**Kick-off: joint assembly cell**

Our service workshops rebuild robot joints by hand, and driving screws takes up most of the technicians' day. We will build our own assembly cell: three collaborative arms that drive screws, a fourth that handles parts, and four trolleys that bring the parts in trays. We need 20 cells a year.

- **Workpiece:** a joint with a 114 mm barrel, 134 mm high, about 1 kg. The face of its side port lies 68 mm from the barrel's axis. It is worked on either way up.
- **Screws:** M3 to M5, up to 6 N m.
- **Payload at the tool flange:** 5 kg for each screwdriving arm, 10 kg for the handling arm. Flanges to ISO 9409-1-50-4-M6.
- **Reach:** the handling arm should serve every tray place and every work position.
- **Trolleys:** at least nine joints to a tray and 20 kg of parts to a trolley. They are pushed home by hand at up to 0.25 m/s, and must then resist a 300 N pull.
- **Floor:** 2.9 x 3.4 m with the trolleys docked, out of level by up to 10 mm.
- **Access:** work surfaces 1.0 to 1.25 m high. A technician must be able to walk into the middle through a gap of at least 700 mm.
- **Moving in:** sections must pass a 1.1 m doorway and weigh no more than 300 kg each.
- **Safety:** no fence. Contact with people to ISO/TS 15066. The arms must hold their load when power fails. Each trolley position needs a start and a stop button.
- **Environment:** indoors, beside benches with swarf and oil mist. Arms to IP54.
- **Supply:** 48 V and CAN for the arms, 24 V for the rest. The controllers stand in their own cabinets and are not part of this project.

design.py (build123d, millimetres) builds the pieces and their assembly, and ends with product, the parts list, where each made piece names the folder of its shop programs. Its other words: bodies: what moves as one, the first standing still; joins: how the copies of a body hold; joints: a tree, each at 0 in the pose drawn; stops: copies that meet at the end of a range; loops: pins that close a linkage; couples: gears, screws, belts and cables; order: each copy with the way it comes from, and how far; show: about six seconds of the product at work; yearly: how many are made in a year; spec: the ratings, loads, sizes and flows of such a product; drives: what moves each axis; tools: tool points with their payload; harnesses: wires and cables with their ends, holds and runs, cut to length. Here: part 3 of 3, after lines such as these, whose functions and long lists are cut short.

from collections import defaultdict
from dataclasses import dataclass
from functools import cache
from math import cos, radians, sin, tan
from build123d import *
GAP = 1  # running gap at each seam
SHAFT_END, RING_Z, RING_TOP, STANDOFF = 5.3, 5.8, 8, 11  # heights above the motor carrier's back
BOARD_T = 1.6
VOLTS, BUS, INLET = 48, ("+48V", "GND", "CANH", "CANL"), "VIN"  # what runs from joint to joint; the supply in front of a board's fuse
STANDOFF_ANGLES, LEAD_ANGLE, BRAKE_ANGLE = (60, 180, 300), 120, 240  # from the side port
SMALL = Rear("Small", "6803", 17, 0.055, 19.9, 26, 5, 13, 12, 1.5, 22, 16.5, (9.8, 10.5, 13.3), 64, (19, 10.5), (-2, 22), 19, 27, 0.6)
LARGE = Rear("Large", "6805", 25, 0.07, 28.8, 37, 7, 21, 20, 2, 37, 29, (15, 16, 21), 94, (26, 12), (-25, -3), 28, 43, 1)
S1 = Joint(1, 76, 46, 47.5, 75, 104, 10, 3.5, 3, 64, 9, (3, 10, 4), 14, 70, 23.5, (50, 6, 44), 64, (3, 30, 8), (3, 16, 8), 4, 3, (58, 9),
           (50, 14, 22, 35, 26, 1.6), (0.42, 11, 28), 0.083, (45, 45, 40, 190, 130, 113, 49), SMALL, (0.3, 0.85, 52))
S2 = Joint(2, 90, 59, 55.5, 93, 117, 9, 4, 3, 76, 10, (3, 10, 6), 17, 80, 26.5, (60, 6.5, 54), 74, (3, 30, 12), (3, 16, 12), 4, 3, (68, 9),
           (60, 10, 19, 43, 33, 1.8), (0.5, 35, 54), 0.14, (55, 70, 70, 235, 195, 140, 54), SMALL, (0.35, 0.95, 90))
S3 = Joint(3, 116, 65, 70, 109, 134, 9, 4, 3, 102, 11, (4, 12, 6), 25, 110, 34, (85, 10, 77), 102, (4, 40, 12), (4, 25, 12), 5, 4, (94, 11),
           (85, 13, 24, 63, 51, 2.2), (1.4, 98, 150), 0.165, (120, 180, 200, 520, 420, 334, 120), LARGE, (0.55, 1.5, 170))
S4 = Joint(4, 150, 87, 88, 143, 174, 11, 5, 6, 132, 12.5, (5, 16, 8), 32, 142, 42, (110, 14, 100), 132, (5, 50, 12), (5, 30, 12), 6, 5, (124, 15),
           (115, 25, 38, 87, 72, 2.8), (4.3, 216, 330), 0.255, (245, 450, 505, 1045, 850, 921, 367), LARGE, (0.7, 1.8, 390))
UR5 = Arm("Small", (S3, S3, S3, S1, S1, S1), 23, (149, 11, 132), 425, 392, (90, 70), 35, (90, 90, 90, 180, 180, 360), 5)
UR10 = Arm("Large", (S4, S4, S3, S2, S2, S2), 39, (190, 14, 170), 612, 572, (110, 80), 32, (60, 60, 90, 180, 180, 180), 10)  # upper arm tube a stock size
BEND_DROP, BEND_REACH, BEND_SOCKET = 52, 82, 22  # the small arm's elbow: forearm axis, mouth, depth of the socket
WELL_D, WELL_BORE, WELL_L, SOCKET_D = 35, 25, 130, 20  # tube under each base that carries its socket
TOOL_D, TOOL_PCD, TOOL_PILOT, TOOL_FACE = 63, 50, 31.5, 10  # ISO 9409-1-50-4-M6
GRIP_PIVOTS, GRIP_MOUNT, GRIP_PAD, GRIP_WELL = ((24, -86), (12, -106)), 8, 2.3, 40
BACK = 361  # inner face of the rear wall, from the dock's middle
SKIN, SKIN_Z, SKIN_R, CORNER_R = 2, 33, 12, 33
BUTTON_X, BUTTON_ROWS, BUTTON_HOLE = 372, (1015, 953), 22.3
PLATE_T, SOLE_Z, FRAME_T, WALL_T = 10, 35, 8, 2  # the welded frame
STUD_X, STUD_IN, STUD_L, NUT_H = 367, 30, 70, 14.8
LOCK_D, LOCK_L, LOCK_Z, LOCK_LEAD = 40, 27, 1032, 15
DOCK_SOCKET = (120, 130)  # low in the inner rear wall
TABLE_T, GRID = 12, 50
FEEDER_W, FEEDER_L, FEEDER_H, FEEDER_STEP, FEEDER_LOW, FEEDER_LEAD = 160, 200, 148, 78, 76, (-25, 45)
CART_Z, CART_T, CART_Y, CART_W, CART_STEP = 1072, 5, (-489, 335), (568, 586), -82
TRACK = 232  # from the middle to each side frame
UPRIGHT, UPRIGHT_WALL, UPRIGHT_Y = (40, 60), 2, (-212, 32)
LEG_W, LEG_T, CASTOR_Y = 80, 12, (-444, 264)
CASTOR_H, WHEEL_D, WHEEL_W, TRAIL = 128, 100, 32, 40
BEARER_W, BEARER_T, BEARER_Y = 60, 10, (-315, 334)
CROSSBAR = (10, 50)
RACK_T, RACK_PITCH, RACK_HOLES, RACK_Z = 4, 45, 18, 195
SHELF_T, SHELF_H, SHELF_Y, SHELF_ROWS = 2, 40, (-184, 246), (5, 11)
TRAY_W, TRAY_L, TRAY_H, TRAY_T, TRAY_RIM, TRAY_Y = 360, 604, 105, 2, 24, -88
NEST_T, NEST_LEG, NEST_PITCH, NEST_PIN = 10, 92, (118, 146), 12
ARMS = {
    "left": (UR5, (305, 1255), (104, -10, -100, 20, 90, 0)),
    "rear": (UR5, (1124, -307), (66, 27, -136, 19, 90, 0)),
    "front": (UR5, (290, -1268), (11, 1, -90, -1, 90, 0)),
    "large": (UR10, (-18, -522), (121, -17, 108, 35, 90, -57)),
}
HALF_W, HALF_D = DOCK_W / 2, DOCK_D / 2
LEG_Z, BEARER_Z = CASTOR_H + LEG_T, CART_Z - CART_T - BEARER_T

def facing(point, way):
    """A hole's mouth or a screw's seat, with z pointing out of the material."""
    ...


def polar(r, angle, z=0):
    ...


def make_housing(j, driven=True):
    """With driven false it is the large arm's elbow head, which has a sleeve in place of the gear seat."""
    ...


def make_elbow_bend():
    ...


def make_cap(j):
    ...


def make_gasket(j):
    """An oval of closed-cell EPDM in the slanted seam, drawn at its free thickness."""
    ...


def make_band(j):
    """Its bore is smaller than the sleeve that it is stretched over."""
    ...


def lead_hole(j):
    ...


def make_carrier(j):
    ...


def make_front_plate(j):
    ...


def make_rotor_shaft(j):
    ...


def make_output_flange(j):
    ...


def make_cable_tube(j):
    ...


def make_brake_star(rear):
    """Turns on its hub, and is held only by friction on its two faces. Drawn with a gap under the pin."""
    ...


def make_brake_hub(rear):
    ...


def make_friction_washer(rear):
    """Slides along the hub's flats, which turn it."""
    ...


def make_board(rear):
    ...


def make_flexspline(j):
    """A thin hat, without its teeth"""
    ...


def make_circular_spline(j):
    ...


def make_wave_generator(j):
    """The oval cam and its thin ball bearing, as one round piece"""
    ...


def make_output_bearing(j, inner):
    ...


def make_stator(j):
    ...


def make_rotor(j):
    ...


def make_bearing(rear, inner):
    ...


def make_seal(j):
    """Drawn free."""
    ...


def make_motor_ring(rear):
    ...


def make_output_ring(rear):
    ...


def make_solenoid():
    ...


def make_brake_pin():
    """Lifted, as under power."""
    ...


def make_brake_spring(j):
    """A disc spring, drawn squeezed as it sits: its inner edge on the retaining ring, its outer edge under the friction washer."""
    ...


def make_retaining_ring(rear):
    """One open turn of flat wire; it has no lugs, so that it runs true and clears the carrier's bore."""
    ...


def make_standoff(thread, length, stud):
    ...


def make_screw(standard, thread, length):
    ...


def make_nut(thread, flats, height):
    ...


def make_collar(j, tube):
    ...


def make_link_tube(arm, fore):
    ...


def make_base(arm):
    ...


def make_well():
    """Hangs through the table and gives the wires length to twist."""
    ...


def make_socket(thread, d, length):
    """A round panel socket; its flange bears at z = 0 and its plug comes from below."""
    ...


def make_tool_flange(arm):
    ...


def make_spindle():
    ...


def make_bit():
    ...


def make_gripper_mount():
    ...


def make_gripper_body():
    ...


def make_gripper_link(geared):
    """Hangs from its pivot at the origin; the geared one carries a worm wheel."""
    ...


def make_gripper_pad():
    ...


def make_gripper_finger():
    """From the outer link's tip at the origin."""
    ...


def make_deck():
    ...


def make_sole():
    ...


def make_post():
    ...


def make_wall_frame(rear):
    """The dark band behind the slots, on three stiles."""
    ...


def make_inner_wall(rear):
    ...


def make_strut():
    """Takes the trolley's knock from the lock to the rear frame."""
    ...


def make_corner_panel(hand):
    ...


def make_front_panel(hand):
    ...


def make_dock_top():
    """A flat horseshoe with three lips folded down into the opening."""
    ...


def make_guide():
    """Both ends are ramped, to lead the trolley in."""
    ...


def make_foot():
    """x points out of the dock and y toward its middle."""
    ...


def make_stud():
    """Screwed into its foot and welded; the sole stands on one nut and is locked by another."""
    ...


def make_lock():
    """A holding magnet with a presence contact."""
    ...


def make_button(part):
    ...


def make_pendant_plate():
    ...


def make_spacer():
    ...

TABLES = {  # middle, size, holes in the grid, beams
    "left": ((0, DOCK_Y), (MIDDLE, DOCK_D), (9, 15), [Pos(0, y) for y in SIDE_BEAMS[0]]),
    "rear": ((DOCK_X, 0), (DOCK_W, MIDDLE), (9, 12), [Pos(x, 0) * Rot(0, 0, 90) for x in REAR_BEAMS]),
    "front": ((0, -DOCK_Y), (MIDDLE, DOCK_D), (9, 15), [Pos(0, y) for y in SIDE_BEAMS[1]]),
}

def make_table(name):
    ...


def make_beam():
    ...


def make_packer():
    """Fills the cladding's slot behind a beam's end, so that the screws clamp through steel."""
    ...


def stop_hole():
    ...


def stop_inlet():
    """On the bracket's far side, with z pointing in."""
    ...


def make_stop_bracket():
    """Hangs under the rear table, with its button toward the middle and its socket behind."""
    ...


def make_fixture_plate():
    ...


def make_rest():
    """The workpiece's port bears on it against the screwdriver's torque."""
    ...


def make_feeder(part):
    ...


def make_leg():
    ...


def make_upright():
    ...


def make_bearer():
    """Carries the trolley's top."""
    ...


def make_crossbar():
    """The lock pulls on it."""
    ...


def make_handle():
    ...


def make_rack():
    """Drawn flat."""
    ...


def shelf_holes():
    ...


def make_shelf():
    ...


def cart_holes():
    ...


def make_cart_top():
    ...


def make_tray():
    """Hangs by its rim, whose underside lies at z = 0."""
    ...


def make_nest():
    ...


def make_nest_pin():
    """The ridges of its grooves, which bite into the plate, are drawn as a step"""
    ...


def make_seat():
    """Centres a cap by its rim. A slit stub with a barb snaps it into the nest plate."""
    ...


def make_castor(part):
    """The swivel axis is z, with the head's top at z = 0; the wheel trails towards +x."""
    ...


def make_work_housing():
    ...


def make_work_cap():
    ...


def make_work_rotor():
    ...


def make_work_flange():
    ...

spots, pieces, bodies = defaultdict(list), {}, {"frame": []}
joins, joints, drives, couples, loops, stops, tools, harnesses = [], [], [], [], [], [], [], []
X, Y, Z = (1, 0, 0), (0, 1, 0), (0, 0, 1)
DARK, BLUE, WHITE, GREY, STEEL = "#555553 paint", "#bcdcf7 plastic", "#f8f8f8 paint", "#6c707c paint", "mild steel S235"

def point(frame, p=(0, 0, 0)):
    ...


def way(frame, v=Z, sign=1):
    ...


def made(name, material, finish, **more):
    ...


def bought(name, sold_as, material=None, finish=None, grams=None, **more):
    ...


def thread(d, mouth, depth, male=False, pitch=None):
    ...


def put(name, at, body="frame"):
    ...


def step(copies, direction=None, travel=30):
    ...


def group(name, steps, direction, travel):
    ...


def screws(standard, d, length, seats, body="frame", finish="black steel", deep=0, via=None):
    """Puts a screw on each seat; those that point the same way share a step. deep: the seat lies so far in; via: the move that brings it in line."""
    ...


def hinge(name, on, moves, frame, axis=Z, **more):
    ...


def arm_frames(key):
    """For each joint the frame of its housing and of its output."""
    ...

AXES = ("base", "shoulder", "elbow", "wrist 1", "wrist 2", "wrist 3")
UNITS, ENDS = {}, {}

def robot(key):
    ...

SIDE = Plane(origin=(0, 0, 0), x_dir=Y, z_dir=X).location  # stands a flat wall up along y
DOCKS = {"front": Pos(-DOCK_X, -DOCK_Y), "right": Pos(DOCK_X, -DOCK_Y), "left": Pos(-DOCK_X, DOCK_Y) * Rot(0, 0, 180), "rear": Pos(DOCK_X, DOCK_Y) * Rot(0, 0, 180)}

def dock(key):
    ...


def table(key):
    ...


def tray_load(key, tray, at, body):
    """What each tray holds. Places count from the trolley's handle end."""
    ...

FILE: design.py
def trolley(key):
    at, body, up, paint, steps, bearers = DOCKS[key], f"{key} trolley", [0, 0, 1], "#8e92a6 paint", [], []
    for s in (1, -1):
        side = at * Pos(s * TRACK, 0)
        leg = put(made("Trolley leg", STEEL, WHITE), side * Pos(0, 0, CASTOR_H), body)
        uprights = [put(made("Trolley upright", STEEL, paint), side * Pos(0, y, LEG_Z), body) for y in UPRIGHT_Y]
        bearers.append(put(made("Trolley bearer", STEEL, paint), side * Pos(0, 0, BEARER_Z + BEARER_T / 2) * Rot(0, 180 * (s < 0), 0), body))
        rack = put(made("Trolley rack", STEEL, "#6f7574 paint"), side * Pos(-s * UPRIGHT[0] / 2 - RACK_T * (s < 0), 0) * SIDE, body)
        handle = put(made("Trolley handle", STEEL, paint), side, body)
        joins.extend([[u, end, "weld"] for u in uprights for end in (leg, bearers[-1])] + [[rack, leg, "weld"], [rack, bearers[-1], "weld"], [handle, uprights[0], "weld"]])
        frame = [step(leg), step(uprights, up), step(bearers[-1], up), step(rack, way(side, X, -s)), step(handle, way(side, Y, -1))]
        steps += frame if s > 0 else group(f"{key} trolley side", frame, way(at, X, -1), 30)
        if s > 0:
            bar = put(made("Trolley crossbar", STEEL, paint), at * Pos(0, BACK + SKIN - LOCK_L - CROSSBAR[0] / 2, BEARER_Z - CROSSBAR[1] / 2), body)
            steps.append(step(bar, [0, 0, -1]))
    joins.extend([bar, bearer, "weld"] for bearer in bearers)
    for n, (s, y) in enumerate((s, y) for y in CASTOR_Y for s in (1, -1)):
        name, swivel, fork = f"{key} castor {n + 1}", at * Pos(s * TRACK, y, CASTOR_H) * Rot(0, 0, -90), "Braked castor" if y < 0 else "Castor"
        unit = f"swivel castor {WHEEL_D} x {WHEEL_W}, M12 x {LEG_T}, {'brake, ' * (y < 0)}80 kg"
        parts = [put(bought(f"{fork} head", unit, "zinc steel", "zinc steel", 82, threads=[thread(12, Pos(0, 0, LEG_T), LEG_T, True)]), swivel, body),
                 put(bought(f"{fork} fork", unit, "zinc steel", "zinc steel", 218), swivel, name),
                 put(bought(f"{fork} wheel", unit, "polyurethane", "#c2c5dc plastic", 230), swivel, name + " wheel")]
        hinge(name, body, name, swivel, after={body: 1000})
        hinge(name + " wheel", name, name + " wheel", swivel * Pos(TRAIL, 0, WHEEL_D / 2 - CASTOR_H), Y)
        steps.append(step(parts, [0, 0, -1], 20))
    for row in SHELF_ROWS:
        shelf = at * Pos(0, 0, RACK_Z + row * RACK_PITCH + SHELF_H / 2 + 2)
        steps += [step(put(made("Trolley shelf", "steel DC01", "#bdc5d8 paint"), shelf, body), way(at, Y), 450)]
        steps += screws("ISO7380", 4, 6, [shelf * h for h in shelf_holes()], body, GREY, via=[0, 0, -45])
    top = at * Pos(0, 0, CART_Z - CART_T)
    plate = put(made("Trolley top", "aluminium 5052-H32", WHITE), top, body)
    steps += [step(plate, up)] + screws("ISO7380", 8, 16, [top * h for h in cart_holes()], body, "zinc steel")
    tray = put(made("Tray", "aluminium 5052-H32", "#bdc5d8 anodised aluminium"), at * Pos(0, TRAY_Y, CART_Z), body)
    joins.append([tray, plate, "rests"])
    steps += [step(tray, up, TRAY_H + 10)] + tray_load(key, tray, at * Pos(0, TRAY_Y, CART_Z), body)
    # The trolley rolls free on its castors
    joints.append({"name": body, "type": "slide", "on": "frame", "moves": body, "at": point(at, (0, 0, CART_Z)), "axis": way(at, Y, -1), "range": [0, 1000], "comes_out": True})
    stops.append({"joint": body, "at": 0, "between": [bar, ENDS[key, "dock"]["lock"]]})
    return group(body, steps, way(at, Y, -1), 1000)


bought("Loose cap", "workpiece: joint cap", "plastic", BLUE, 40, prop=True)
order = [s for build, keys in ((dock, DOCKS), (table, TABLES), (robot, ARMS), (trolley, DOCKS)) for key in keys for s in build(key)]


# ---------------------------------------------------------------- wiring
# The controllers stand in cabinets of their own; their cables end at the sockets.
# 48 V and CAN, from each arm's controller to its base socket: 4.2 A (small arm) or 7.3 A (large). The controller has a 10 A electronic fuse and takes the braking energy.
# The bus runs from board to board, in at J1 and out at J2; a 5 A fuse at each small board's inlet guards the wrists' thin wires. To change a joint, its plug's contacts are drawn from their housing.
# Each drive board: bridge for its motor on J3 (peaks 4.8, 5.5, 12.9 and 18.3 A by size), switch for its brake (48 V, 20 mA), both encoder sensors; 12 V and 3.3 V are made on it.
# The gripper hangs on the large arm's last board: 48 V, 0.5 A.
# 24 V, from the cell's controller to each dock socket: lock 0.2 A; lock contact and start button to its inputs; both channels of the stop button to its safety input, which cuts the 48 V.
# 24 V, 0.5 A to each screw presenter, through the table to its jack.
# The stop button under the rear table has a socket of its own, with both channels on the same pins as a dock's.
BUS_COLOURS = ("red", "black", "yellow", "green")
BUS_WIRES = {  # for each stretch from the socket on: gauge of the supply pair, of the CAN pair, amps, free length
    UR5: ((20, 22, 4.2, 305), (20, 22, 3.6, 252), (20, 22, 2.4, 485), (20, 22, 1.2, 625), (24, 26, 0.8, 200), (24, 26, 0.4, 208)),
    UR10: ((18, 22, 7.3, 345), (20, 22, 6.2, 295), (20, 22, 3.8, 680), (20, 22, 2.2, 790), (24, 26, 1.6, 195), (24, 26, 1, 195), (24, 26, 0.5, 205))}
MOTOR_WIRES = {S1: (20, 62), S2: (20, 60), S3: (18, 55), S4: (16, 50)}  # gauge, free length


def board_top(j):
    return j.deck + STANDOFF + BOARD_T


def plug_top(j):
    return board_top(j) + 16


def through_tube(j, at, side):
    """From the output face along the axis, and over to the plug on that side."""
    x, y = j.rear.bus_plug
    return [point(at, p) for p in ((0, 0, 0), (0, 0, j.deck / 2), (0, 0, plug_top(j)), (x / 2, side * y / 2, plug_top(j) + x / 2))]


def through_port(j, at, side):
    """From the side port up past the motor, and over to the plug on that side."""
    (x, y), gap = j.rear.bus_plug, max(j.rear.board_d / 2, j.motor[0] / 2 + 7)
    return [point(at, p) for p in ((j.port_x - 2, 0, j.port_z), (gap + 2, 0, j.port_z + 6), (gap, 0, board_top(j)), (gap - 1, 0, plug_top(j)), ((x + gap) / 2, side * y / 2, plug_top(j) + 9))]


def harness(name, after, ends, runs, wires, **more):
    harnesses.append({"name": name, "after": after, "ends": ends, "runs": runs, "wires": wires, **more})


def arm_wiring(key):
    arm, frames, ends = ARMS[key][0], arm_frames(key), ENDS[key]

    def plug(k, ref):
        return {"board": UNITS[key, k]["board"], "ref": ref, "fitted_in_place": True, "keyed": "labels: in, out and motor"}

    def crossing(k, side):
        return (through_tube if (k < 2) == (side > 0) else through_port)(arm.joints[k], frames[k][0], side)

    for k, (supply, pair, amps, length) in enumerate(BUS_WIRES[arm]):
        if k == 0:
            start, route = {"on": ends["socket"], "by": "lead", "at": point(ends["foot"], (0, 0, 9 - WELL_L)), "out": Z, "row": X, "pitch": 3}, [point(ends["foot"])]
        else:
            start, route = plug(k - 1, "J2"), crossing(k - 1, -1)[::-1]
        if k == 3:
            drop = S3.port_z if arm is UR10 else BEND_DROP
            route += [point(frames[2][1], (x, 0, -GAP - z)) for x, z in ((8, drop / 2), (drop, drop), (arm.fore / 2, drop))]
        if k < 6:
            end, route = plug(k, "J1"), route + crossing(k, 1)
        else:
            end = {"on": ends["tool"], "by": "lead", "at": point(ends["face"], (0, 0, -GRIP_MOUNT - GRIP_WELL)), "out": way(ends["face"]), "row": way(ends["face"], X), "pitch": 1.5}
        nets = (f"{BUS[0]}>{INLET}", *BUS[1:]) if k < 6 and arm.joints[k].rear is SMALL else BUS
        wires = [[net, f"a.{n}", f"b.{n}", f"AWG{supply if n < 3 else pair} {colour} PTFE", amps if n < 3 else 0.05] for n, (net, colour) in enumerate(zip(nets, BUS_COLOURS), 1)]
        after = ends["tool"] if k == 6 else f"@{key} {AXES[k] if k else 'arm'}"
        harness(f"{key} bus {k + 1}", after, {"a": start, "b": end}, [{"via": ["a", length, *route, "b"], "cover": "twisted"}], wires)
    for k, (j, (at, _)) in enumerate(zip(arm.joints, frames)):
        (gauge, length), hole, (x, y) = MOTOR_WIRES[j], at * lead_hole(j), j.rear.motor_plug
        leads = {"on": UNITS[key, k]["stator"], "by": "lead", "at": point(hole, (0.8, 0, j.floor - 1 - j.deck)), "out": way(at), "row": way(hole, Y), "pitch": 2.1}
        notch = at * polar(j.rear.board_d / 2 - 1, LEAD_ANGLE, board_top(j))
        if j.rear is SMALL:
            socket, over = plug(k, "J3"), [point(notch, (0, 0, 14)), point(at, (x - 6, y + 2, board_top(j) + 22))]
        else:
            socket, over = {**plug(k, "J3"), "out": way(at, Y)}, [point(notch, (-5, 0, 7))]
        wires = [[phase, f"a.{n}", f"b.{n}", f"AWG{gauge} {colour} PTFE", j.amps[0]] for n, (phase, colour) in enumerate(zip("UVW", ("brown", "white", "blue")), 1)]
        harness(f"{key} motor {k + 1}", f"@{key} {AXES[k]} board", {"a": leads, "b": socket}, [["a", length, point(hole, (1.8, 0, 0)), point(notch, (-1, 0, -4)), *over, "b"]], wires)


def dock_wiring(key):
    at, parts, inside, behind = DOCKS[key], ENDS[key, "dock"], HALF_W - SKIN - FRAME_T - 3, BACK + SKIN + WALL_T + 3
    x, level = DOCK_SOCKET[0], BUTTON_ROWS[1]
    back = at * facing((x, BACK + SKIN + 9, DOCK_SOCKET[1]), Y)
    nets = [("lock", net) for net in ("LOCK+", "LOCK-", "DOCKED+", "DOCKED")] + [("start", "START+"), ("start", "START")] + [("stop", f"STOP{n}{end}") for n in "AB" for end in ("+", "")]
    cups = {str(n): point(back * polar(4, 30 * n)) for n in range(1, len(nets) + 1)}
    ends = {"socket": {"on": parts["socket"], "by": "solder", "at": point(back), "out": way(back), "pins": cups},
            "lock": {"on": parts["lock"], "by": "lead", "at": point(at, (LOCK_LEAD, BACK + SKIN, LOCK_Z)), "out": way(at, Y), "row": Z, "pitch": 1.5}}
    for name, block, z in zip(("start", "stop"), parts["blocks"], BUTTON_ROWS):
        ends[name] = {"on": block, "by": "screw", "at": point(at, (BUTTON_X + 9, 52 - HALF_D, z)), "out": way(at, Y), "row": Z, "pitch": 8}
    taped = {"lower": ("rear wall", (x, behind, 250), Z), "middle": ("rear wall", (x, behind, 560), Z), "upper": ("rear wall", (x, behind, 870), Z),
             "rear": ("rear wall", (x + 130, behind, level), X), "corner": ("frame", (inside, 230, level), Y), "side": ("frame", (inside, 0, level), Y),
             "front": ("frame", (inside, -240, level), Y)}
    holds = {name: {"by": "tape", "on": parts[on], "at": point(at, p), "along": way(at, along)} for name, (on, p, along) in taped.items()}
    holds |= {"rear fork": {"at": point(at, (x, behind + 8, level - 30)), "along": Z}, "front fork": {"at": point(at, (inside - 6, -310, level)), "along": way(at, Y)}}
    ways = (["socket", 140, "lower", 320, "middle", 320, "upper", 60, "rear fork"], ["rear fork", 175, "lock"],
            ["rear fork", 140, "rear", 300, point(at, (inside - 20, BACK + 5, level)), "corner", 240, "side", 250, "front", 75, "front fork"],
            ["front fork", 145, "start"], ["front fork", 125, "stop"])
    runs = [{"via": via, "cover": "grey braid"} for via in ways]
    counts = defaultdict(int)
    wires = []
    for n, (end, net) in enumerate(nets, 1):
        counts[end] += 1
        wires.append([net, f"socket.{n}", f"{end}.{counts[end]}", f"AWG24 {'blue' if n % 2 else 'white'}", 0.2])
    harness(f"{key} dock", parts["socket nut"], ends, runs, wires, holds=holds)


def presenter_wiring(key):
    parts = ENDS[key, "feeder"]
    at, under = parts["at"] * Pos(*FEEDER_LEAD), -TABLE_T - 3
    ends = {"a": {"on": parts["case"], "by": "barrel", "at": point(at), "out": way(at, sign=-1)}, "b": {"by": "open", "at": point(at, (0, 190, -110)), "out": Z}}
    holds = {"relief": {"by": "tape", "on": parts["table"], "at": point(at, (0, 140, under)), "along": way(at, Y)}}
    cores = [["+24V", "1", "1", "red", 0.5], ["0V", "2", "2", "black", 0.5]]
    cable = {"kind": "2x0.5 cable", "d": 5, "from": "a", "to": "b", "cores": cores}
    harness(f"{key} presenter", parts["case"], ends, [["a", 165, "relief", 125, "b"]], [], holds=holds, cables=[cable])


def stop_wiring():
    parts = ENDS["stop"]
    at, hole, back = parts["at"], parts["at"] * stop_hole(), parts["at"] * stop_inlet() * Pos(0, 0, 9)
    cups = {str(n): point(back * polar(4, 30 * n)) for n in range(7, 11)}
    ends = {"socket": {"on": parts["socket"], "by": "solder", "at": point(back), "out": way(back), "pins": cups},
            "stop": {"on": parts["block"], "by": "screw", "at": point(hole, (9, 0, -52)), "out": way(hole, sign=-1), "row": Z, "pitch": 8}}
    wires = [[net, f"socket.{n + 6}", f"stop.{n}", f"AWG24 {'blue' if n % 2 else 'white'}", 0.2] for n, net in enumerate(("STOPA+", "STOPA", "STOPB+", "STOPB"), 1)]
    harness("middle stop", parts["block"], ends, [["socket", 92, point(at, (20, 0, -50)), "stop"]], wires)


for wire_up, keys in ((arm_wiring, ARMS), (dock_wiring, DOCKS), (presenter_wiring, TABLES)):
    for key in keys:
        wire_up(key)
stop_wiring()

def copies(name, piece):
    return [Compound.cast(piece.wrapped.Moved(at.wrapped)) for at in spots[name]]


if __name__ == "__main__":
    assembly = Compound(children=[
        *copies("Dock sole", make_sole()),  # Dock sole
        *copies("Dock deck", make_deck()),  # Dock deck
        *copies("Dock post", make_post()),  # Dock post
        *copies("Side frame", make_wall_frame(False)),  # Side frame
        *copies("Rear frame", make_wall_frame(True)),  # Rear frame
        *copies("Inner side wall", make_inner_wall(False)),  # Inner side wall
        *copies("Inner rear wall", make_inner_wall(True)),  # Inner rear wall
        *copies("Lock strut", make_strut()),  # Lock strut
        *copies("Trolley lock", make_lock()),  # Trolley lock
        *copies("Dock socket", make_socket(16, 20, 13)),  # Dock socket
        *copies("Dock socket nut", make_nut(16, 20, 3)),  # Dock socket nut
        *copies("Levelling stud", make_stud()),  # Levelling stud
        *copies("Levelling nut", make_nut(16, 24, NUT_H)),  # Levelling nut
        *copies("Foot plate", make_foot()),  # Foot plate
        *copies("Right front panel", make_front_panel(1)),  # Right front panel
        *copies("Green button barrel", make_button("barrel")),  # Green button barrel
        *copies("Green button", make_button("cap")),  # Green button
        *copies("Green button nut", make_button("nut")),  # Green button nut
        *copies("Green button contacts", make_button("contacts")),  # Green button contacts
        *copies("Red button barrel", make_button("barrel")),  # Red button barrel
        *copies("Red button", make_button("cap")),  # Red button
        *copies("Red button nut", make_button("nut")),  # Red button nut
        *copies("Red button contacts", make_button("contacts")),  # Red button contacts
        *copies("Left front panel", make_front_panel(-1)),  # Left front panel
        *copies("Right corner panel", make_corner_panel(1)),  # Right corner panel
        *copies("Left corner panel", make_corner_panel(-1)),  # Left corner panel
        *copies("Dock top", make_dock_top()),  # Dock top
        *copies("Guide strip", make_guide()),  # Guide strip
        *copies("Pendant spacer", make_spacer()),  # Pendant spacer
        *copies("Pendant plate", make_pendant_plate()),  # Pendant plate
        *copies("Beam packer", make_packer()),  # Beam packer
        *copies("Table beam", make_beam()),  # Table beam
        *copies("Left table", make_table("left")),  # Left table
        *copies("Fixture plate", make_fixture_plate()),  # Fixture plate
        *copies("Fixture rest", make_rest()),  # Fixture rest
        *copies("Work housing", make_work_housing()),  # Work housing
        *copies("Work cap", make_work_cap()),  # Work cap
        *copies("Work rotor", make_work_rotor()),  # Work rotor
        *copies("Presenter case", make_feeder("case")),  # Presenter case
        *copies("Presenter nose", make_feeder("nose")),  # Presenter nose
        *copies("Presenter side", make_feeder("side")),  # Presenter side
        *copies("Rear table", make_table("rear")),  # Rear table
        *copies("Work gear", make_work_flange()),  # Work gear
        *copies("Stop bracket", make_stop_bracket()),  # Stop bracket
        *copies("Front table", make_table("front")),  # Front table
        *copies("Size 3 housing", make_housing(S3)),  # Size 3 housing
        *copies("Size 3 motor carrier", make_carrier(S3)),  # Size 3 motor carrier
        *copies("Size 3 front plate", make_front_plate(S3)),  # Size 3 front plate
        *copies("Size 3 stator", make_stator(S3)),  # Size 3 stator
        *copies("Size 3 rotor", make_rotor(S3)),  # Size 3 rotor
        *copies("Size 3 rotor shaft", make_rotor_shaft(S3)),  # Size 3 rotor shaft
        *copies("Bearing 6805 inner ring", make_bearing(LARGE, True)),  # Bearing 6805 inner ring
        *copies("Bearing 6805 outer ring", make_bearing(LARGE, False)),  # Bearing 6805 outer ring
        *copies("Size 3 flexspline", make_flexspline(S3)),  # Size 3 flexspline

        *copies("Size 3 circular spline", make_circular_spline(S3)),  # Size 3 circular spline
        *copies("Size 3 wave generator", make_wave_generator(S3)),  # Size 3 wave generator
        *copies("Size 3 output bearing outer ring", make_output_bearing(S3, False)),  # Size 3 output bearing outer ring
        *copies("Size 3 output bearing inner ring", make_output_bearing(S3, True)),  # Size 3 output bearing inner ring
        *copies("Size 3 shaft seal", make_seal(S3)),  # Size 3 shaft seal
        *copies("Size 3 output flange", make_output_flange(S3)),  # Size 3 output flange
        *copies("Size 3 cable tube", make_cable_tube(S3)),  # Size 3 cable tube
        *copies("Size 3 brake spring", make_brake_spring(S3)),  # Size 3 brake spring
        *copies("Large brake hub", make_brake_hub(LARGE)),  # Large brake hub
        *copies("Large brake star", make_brake_star(LARGE)),  # Large brake star
        *copies("Large friction washer", make_friction_washer(LARGE)),  # Large friction washer
        *copies("Large retaining ring", make_retaining_ring(LARGE)),  # Large retaining ring
        *copies("Large motor encoder ring", make_motor_ring(LARGE)),  # Large motor encoder ring
        *copies("Large output encoder ring", make_output_ring(LARGE)),  # Large output encoder ring
        *copies("Board standoff", make_standoff(3, STANDOFF, 6)),  # Board standoff
        *copies("Large drive board", make_board(LARGE)),  # Large drive board
        *copies("Brake solenoid", make_solenoid()),  # Brake solenoid
        *copies("Brake pin", make_brake_pin()),  # Brake pin
        *copies("Size 3 gasket", make_gasket(S3)),  # Size 3 gasket
        *copies("Size 3 cap", make_cap(S3)),  # Size 3 cap
        *copies("Size 1 housing", make_housing(S1)),  # Size 1 housing
        *copies("Size 1 motor carrier", make_carrier(S1)),  # Size 1 motor carrier
        *copies("Size 1 front plate", make_front_plate(S1)),  # Size 1 front plate
        *copies("Size 1 stator", make_stator(S1)),  # Size 1 stator
        *copies("Size 1 rotor", make_rotor(S1)),  # Size 1 rotor
        *copies("Size 1 rotor shaft", make_rotor_shaft(S1)),  # Size 1 rotor shaft
        *copies("Bearing 6803 inner ring", make_bearing(SMALL, True)),  # Bearing 6803 inner ring
        *copies("Bearing 6803 outer ring", make_bearing(SMALL, False)),  # Bearing 6803 outer ring
        *copies("Size 1 flexspline", make_flexspline(S1)),  # Size 1 flexspline
        *copies("Size 1 circular spline", make_circular_spline(S1)),  # Size 1 circular spline
        *copies("Size 1 wave generator", make_wave_generator(S1)),  # Size 1 wave generator
        *copies("Size 1 output bearing outer ring", make_output_bearing(S1, False)),  # Size 1 output bearing outer ring
        *copies("Size 1 output bearing inner ring", make_output_bearing(S1, True)),  # Size 1 output bearing inner ring
        *copies("Size 1 shaft seal", make_seal(S1)),  # Size 1 shaft seal
        *copies("Size 1 output flange", make_output_flange(S1)),  # Size 1 output flange
        *copies("Size 1 cable tube", make_cable_tube(S1)),  # Size 1 cable tube
        *copies("Size 1 brake spring", make_brake_spring(S1)),  # Size 1 brake spring
        *copies("Small brake hub", make_brake_hub(SMALL)),  # Small brake hub
        *copies("Small brake star", make_brake_star(SMALL)),  # Small brake star
        *copies("Small friction washer", make_friction_washer(SMALL)),  # Small friction washer
        *copies("Small retaining ring", make_retaining_ring(SMALL)),  # Small retaining ring
        *copies("Small motor encoder ring", make_motor_ring(SMALL)),  # Small motor encoder ring
        *copies("Small output encoder ring", make_output_ring(SMALL)),  # Small output encoder ring
        *copies("Small drive board", make_board(SMALL)),  # Small drive board
        *copies("Size 1 gasket", make_gasket(S1)),  # Size 1 gasket
        *copies("Size 1 cap", make_cap(S1)),  # Size 1 cap
        *copies("Small base", make_base(UR5)),  # Small base
        *copies("Socket well", make_well()),  # Socket well
        *copies("Base socket", make_socket(SOCKET_D, 28, 18)),  # Base socket
        *copies("Size 3 band", make_band(S3)),  # Size 3 band
        *copies("Small upper arm tube", make_link_tube(UR5, False)),  # Small upper arm tube
        *copies("Size 3 collar 90", make_collar(S3, UR5.tubes[0])),  # Size 3 collar 90
        *copies("Elbow bend", make_elbow_bend()),  # Elbow bend
        *copies("Small forearm tube", make_link_tube(UR5, True)),  # Small forearm tube
        *copies("Size 1 collar 70", make_collar(S1, UR5.tubes[1])),  # Size 1 collar 70
        *copies("Size 1 band", make_band(S1)),  # Size 1 band
        *copies("Small tool flange", make_tool_flange(UR5)),  # Small tool flange
        *copies("Driver spindle", make_spindle()),  # Driver spindle
        *copies("Driver bit", make_bit()),  # Driver bit
        *copies("Size 4 housing", make_housing(S4)),  # Size 4 housing
        *copies("Size 4 motor carrier", make_carrier(S4)),  # Size 4 motor carrier
        *copies("Size 4 front plate", make_front_plate(S4)),  # Size 4 front plate
        *copies("Size 4 stator", make_stator(S4)),  # Size 4 stator
        *copies("Size 4 rotor", make_rotor(S4)),  # Size 4 rotor
        *copies("Size 4 rotor shaft", make_rotor_shaft(S4)),  # Size 4 rotor shaft
        *copies("Size 4 flexspline", make_flexspline(S4)),  # Size 4 flexspline
        *copies("Size 4 circular spline", make_circular_spline(S4)),  # Size 4 circular spline
        *copies("Size 4 wave generator", make_wave_generator(S4)),  # Size 4 wave generator
        *copies("Size 4 output bearing outer ring", make_output_bearing(S4, False)),  # Size 4 output bearing outer ring
        *copies("Size 4 output bearing inner ring", make_output_bearing(S4, True)),  # Size 4 output bearing inner ring
        *copies("Size 4 shaft seal", make_seal(S4)),  # Size 4 shaft seal
        *copies("Size 4 output flange", make_output_flange(S4)),  # Size 4 output flange
        *copies("Size 4 cable tube", make_cable_tube(S4)),  # Size 4 cable tube
        *copies("Size 4 brake spring", make_brake_spring(S4)),  # Size 4 brake spring
        *copies("Size 4 gasket", make_gasket(S4)),  # Size 4 gasket
        *copies("Size 4 cap", make_cap(S4)),  # Size 4 cap
        *copies("Size 2 housing", make_housing(S2)),  # Size 2 housing
        *copies("Size 2 motor carrier", make_carrier(S2)),  # Size 2 motor carrier
        *copies("Size 2 front plate", make_front_plate(S2)),  # Size 2 front plate
        *copies("Size 2 stator", make_stator(S2)),  # Size 2 stator
        *copies("Size 2 rotor", make_rotor(S2)),  # Size 2 rotor
        *copies("Size 2 rotor shaft", make_rotor_shaft(S2)),  # Size 2 rotor shaft
        *copies("Size 2 flexspline", make_flexspline(S2)),  # Size 2 flexspline
        *copies("Size 2 circular spline", make_circular_spline(S2)),  # Size 2 circular spline
        *copies("Size 2 wave generator", make_wave_generator(S2)),  # Size 2 wave generator
        *copies("Size 2 output bearing outer ring", make_output_bearing(S2, False)),  # Size 2 output bearing outer ring
        *copies("Size 2 output bearing inner ring", make_output_bearing(S2, True)),  # Size 2 output bearing inner ring
        *copies("Size 2 shaft seal", make_seal(S2)),  # Size 2 shaft seal
        *copies("Size 2 output flange", make_output_flange(S2)),  # Size 2 output flange
        *copies("Size 2 cable tube", make_cable_tube(S2)),  # Size 2 cable tube
        *copies("Size 2 brake spring", make_brake_spring(S2)),  # Size 2 brake spring
        *copies("Size 2 gasket", make_gasket(S2)),  # Size 2 gasket
        *copies("Size 2 cap", make_cap(S2)),  # Size 2 cap
        *copies("Large base", make_base(UR10)),  # Large base
        *copies("Size 4 band", make_band(S4)),  # Size 4 band
        *copies("Large upper arm tube", make_link_tube(UR10, False)),  # Large upper arm tube
        *copies("Size 4 collar 110", make_collar(S4, UR10.tubes[0])),  # Size 4 collar 110
        *copies("Size 3 collar 110", make_collar(S3, UR10.tubes[0])),  # Size 3 collar 110
        *copies("Elbow head", make_housing(S3, False)),  # Elbow head
        *copies("Large forearm tube", make_link_tube(UR10, True)),  # Large forearm tube
        *copies("Size 3 collar 80", make_collar(S3, UR10.tubes[1])),  # Size 3 collar 80
        *copies("Size 2 collar 80", make_collar(S2, UR10.tubes[1])),  # Size 2 collar 80
        *copies("Size 2 band", make_band(S2)),  # Size 2 band
        *copies("Large tool flange", make_tool_flange(UR10)),  # Large tool flange
        *copies("Gripper mount", make_gripper_mount()),  # Gripper mount
        *copies("Gripper body", make_gripper_body()),  # Gripper body
        *copies("Gripper geared link", make_gripper_link(True)),  # Gripper geared link
        *copies("Gripper guide link", make_gripper_link(False)),  # Gripper guide link
        *copies("Gripper finger", make_gripper_finger()),  # Gripper finger
        *copies("Gripper pad", make_gripper_pad()),  # Gripper pad
        *copies("Loose cap", make_work_cap()),  # Loose cap
        *copies("Trolley leg", make_leg()),  # Trolley leg
        *copies("Trolley upright", make_upright()),  # Trolley upright
        *copies("Trolley bearer", make_bearer()),  # Trolley bearer
        *copies("Trolley rack", make_rack()),  # Trolley rack
        *copies("Trolley handle", make_handle()),  # Trolley handle
        *copies("Trolley crossbar", make_crossbar()),  # Trolley crossbar
        *copies("Braked castor head", make_castor("head")),  # Braked castor head
        *copies("Braked castor fork", make_castor("brake")),  # Braked castor fork
        *copies("Braked castor wheel", make_castor("wheel")),  # Braked castor wheel
        *copies("Castor head", make_castor("head")),  # Castor head
        *copies("Castor fork", make_castor("fork")),  # Castor fork
        *copies("Castor wheel", make_castor("wheel")),  # Castor wheel
        *copies("Trolley shelf", make_shelf()),  # Trolley shelf
        *copies("Trolley top", make_cart_top()),  # Trolley top
        *copies("Tray", make_tray()),  # Tray
        *copies("Nest plate", make_nest()),  # Nest plate
        *copies("Nest leg", make_standoff(5, NEST_LEG, NEST_T)),  # Nest leg
        *copies("Cap seat", make_seat()),  # Cap seat
        *copies("Nest pin", make_nest_pin()),  # Nest pin
        *copies("Loose gear", make_work_flange()),  # Loose gear
        *copies("Cap screw M6x12", make_screw("ISO4762", 6, 12)),  # Cap screw M6x12
        *copies("Button screw M6x8", make_screw("ISO7380", 6, 8)),  # Button screw M6x8
        *copies("Button screw M4x8", make_screw("ISO7380", 4, 8)),  # Button screw M4x8
        *copies("Countersunk screw M10x20", make_screw("ISO10642", 10, 20)),  # Countersunk screw M10x20
        *copies("Countersunk screw M6x16", make_screw("ISO10642", 6, 16)),  # Countersunk screw M6x16
        *copies("Button screw M8x25", make_screw("ISO7380", 8, 25)),  # Button screw M8x25
        *copies("Cap screw M8x16", make_screw("ISO4762", 8, 16)),  # Cap screw M8x16
        *copies("Countersunk screw M6x20", make_screw("ISO10642", 6, 20)),  # Countersunk screw M6x20
        *copies("Countersunk screw M8x20", make_screw("ISO10642", 8, 20)),  # Countersunk screw M8x20
        *copies("Cap screw M6x20", make_screw("ISO4762", 6, 20)),  # Cap screw M6x20
        *copies("Cap screw M4x40", make_screw("ISO4762", 4, 40)),  # Cap screw M4x40
        *copies("Cap screw M4x25", make_screw("ISO4762", 4, 25)),  # Cap screw M4x25
        *copies("Cap screw M3x6", make_screw("ISO4762", 3, 6)),  # Cap screw M3x6
        *copies("Cap screw M3x12", make_screw("ISO4762", 3, 12)),  # Cap screw M3x12
        *copies("Cap screw M3x30", make_screw("ISO4762", 3, 30)),  # Cap screw M3x30
        *copies("Cap screw M3x16", make_screw("ISO4762", 3, 16)),  # Cap screw M3x16
        *copies("Cap screw M8x20", make_screw("ISO4762", 8, 20)),  # Cap screw M8x20
        *copies("Countersunk screw M4x12", make_screw("ISO10642", 4, 12)),  # Countersunk screw M4x12
        *copies("Countersunk screw M3x10", make_screw("ISO10642", 3, 10)),  # Countersunk screw M3x10
        *copies("Cap screw M5x50", make_screw("ISO4762", 5, 50)),  # Cap screw M5x50
        *copies("Cap screw M5x30", make_screw("ISO4762", 5, 30)),  # Cap screw M5x30
        *copies("Cap screw M8x25", make_screw("ISO4762", 8, 25)),  # Cap screw M8x25
        *copies("Countersunk screw M5x16", make_screw("ISO10642", 5, 16)),  # Countersunk screw M5x16
        *copies("Button screw M4x6", make_screw("ISO7380", 4, 6)),  # Button screw M4x6
        *copies("Button screw M8x16", make_screw("ISO7380", 8, 16)),  # Button screw M8x16
    ])

WAYPOINTS = {  # the first five axes of a small arm: over the presenter, at the screw, over the work, on the work
    "left": ((-11, -5, 8, -2, 0), (-11, -13, -2, 15, 0), (39.2, -4.7, 13, -8.3, 25), (39.2, -9.3, 2.1, 7.2, 0)),
    "rear": ((-61, -45, 47, -2, 0), (-61, -52, 37, 15, 0), (-24, -18, 24, -6, 25), (-24, -24, 14, 10, 0)),
    "front": ((-9, -24, 7, 17, 0), (-9, -30, -2, 32, 0), (20, 8, -22, 14, 25), (20, 2, -34, 32, 0)),
    "large": ((20, 12, -14, 2, 30, 60), (32, 12, -14, 2, 40, 120), (-1.1, -1.9, 7.5, 24.4, 0, -33), (-1.1, -12.7, 6.6, 34.4, -0.1, -32.9))}


def waypoint(k, seconds):
    return {"move": {f"{key} {axis}": angle for key, points in WAYPOINTS.items() for axis, angle in zip(AXES, points[k])}, "seconds": seconds}


show = [waypoint(0, 1), waypoint(1, 0.5), waypoint(0, 0.5), waypoint(2, 1.2), waypoint(3, 0.8),
        {"move": {**{f"{key} wrist 3": 540 for key in TABLES}, "grip": -8, "held cap": 14}, "seconds": 2}]

product = {
    "name": "Four-arm assembly cell",
    "yearly": 20,
    "pieces": pieces, "bodies": bodies, "joins": joins, "joints": joints, "stops": stops, "loops": loops, "couples": couples,
    "drives": drives, "tools": tools, "harnesses": harnesses, "order": order, "show": show,
    "spec": {
        "grams": 1340000,
        "volts": VOLTS,
        "mates": [[ENDS[key]["flange"], f"PCD {TOOL_PCD}"] for key in ARMS],
        "loads": [{"on": ENDS[key]["flange"], "newtons": 10 * arm.payload, "way": [0, 0, -1], "at": point(ENDS[key]["face"])} for key, (arm, _, _) in ARMS.items()]},
}
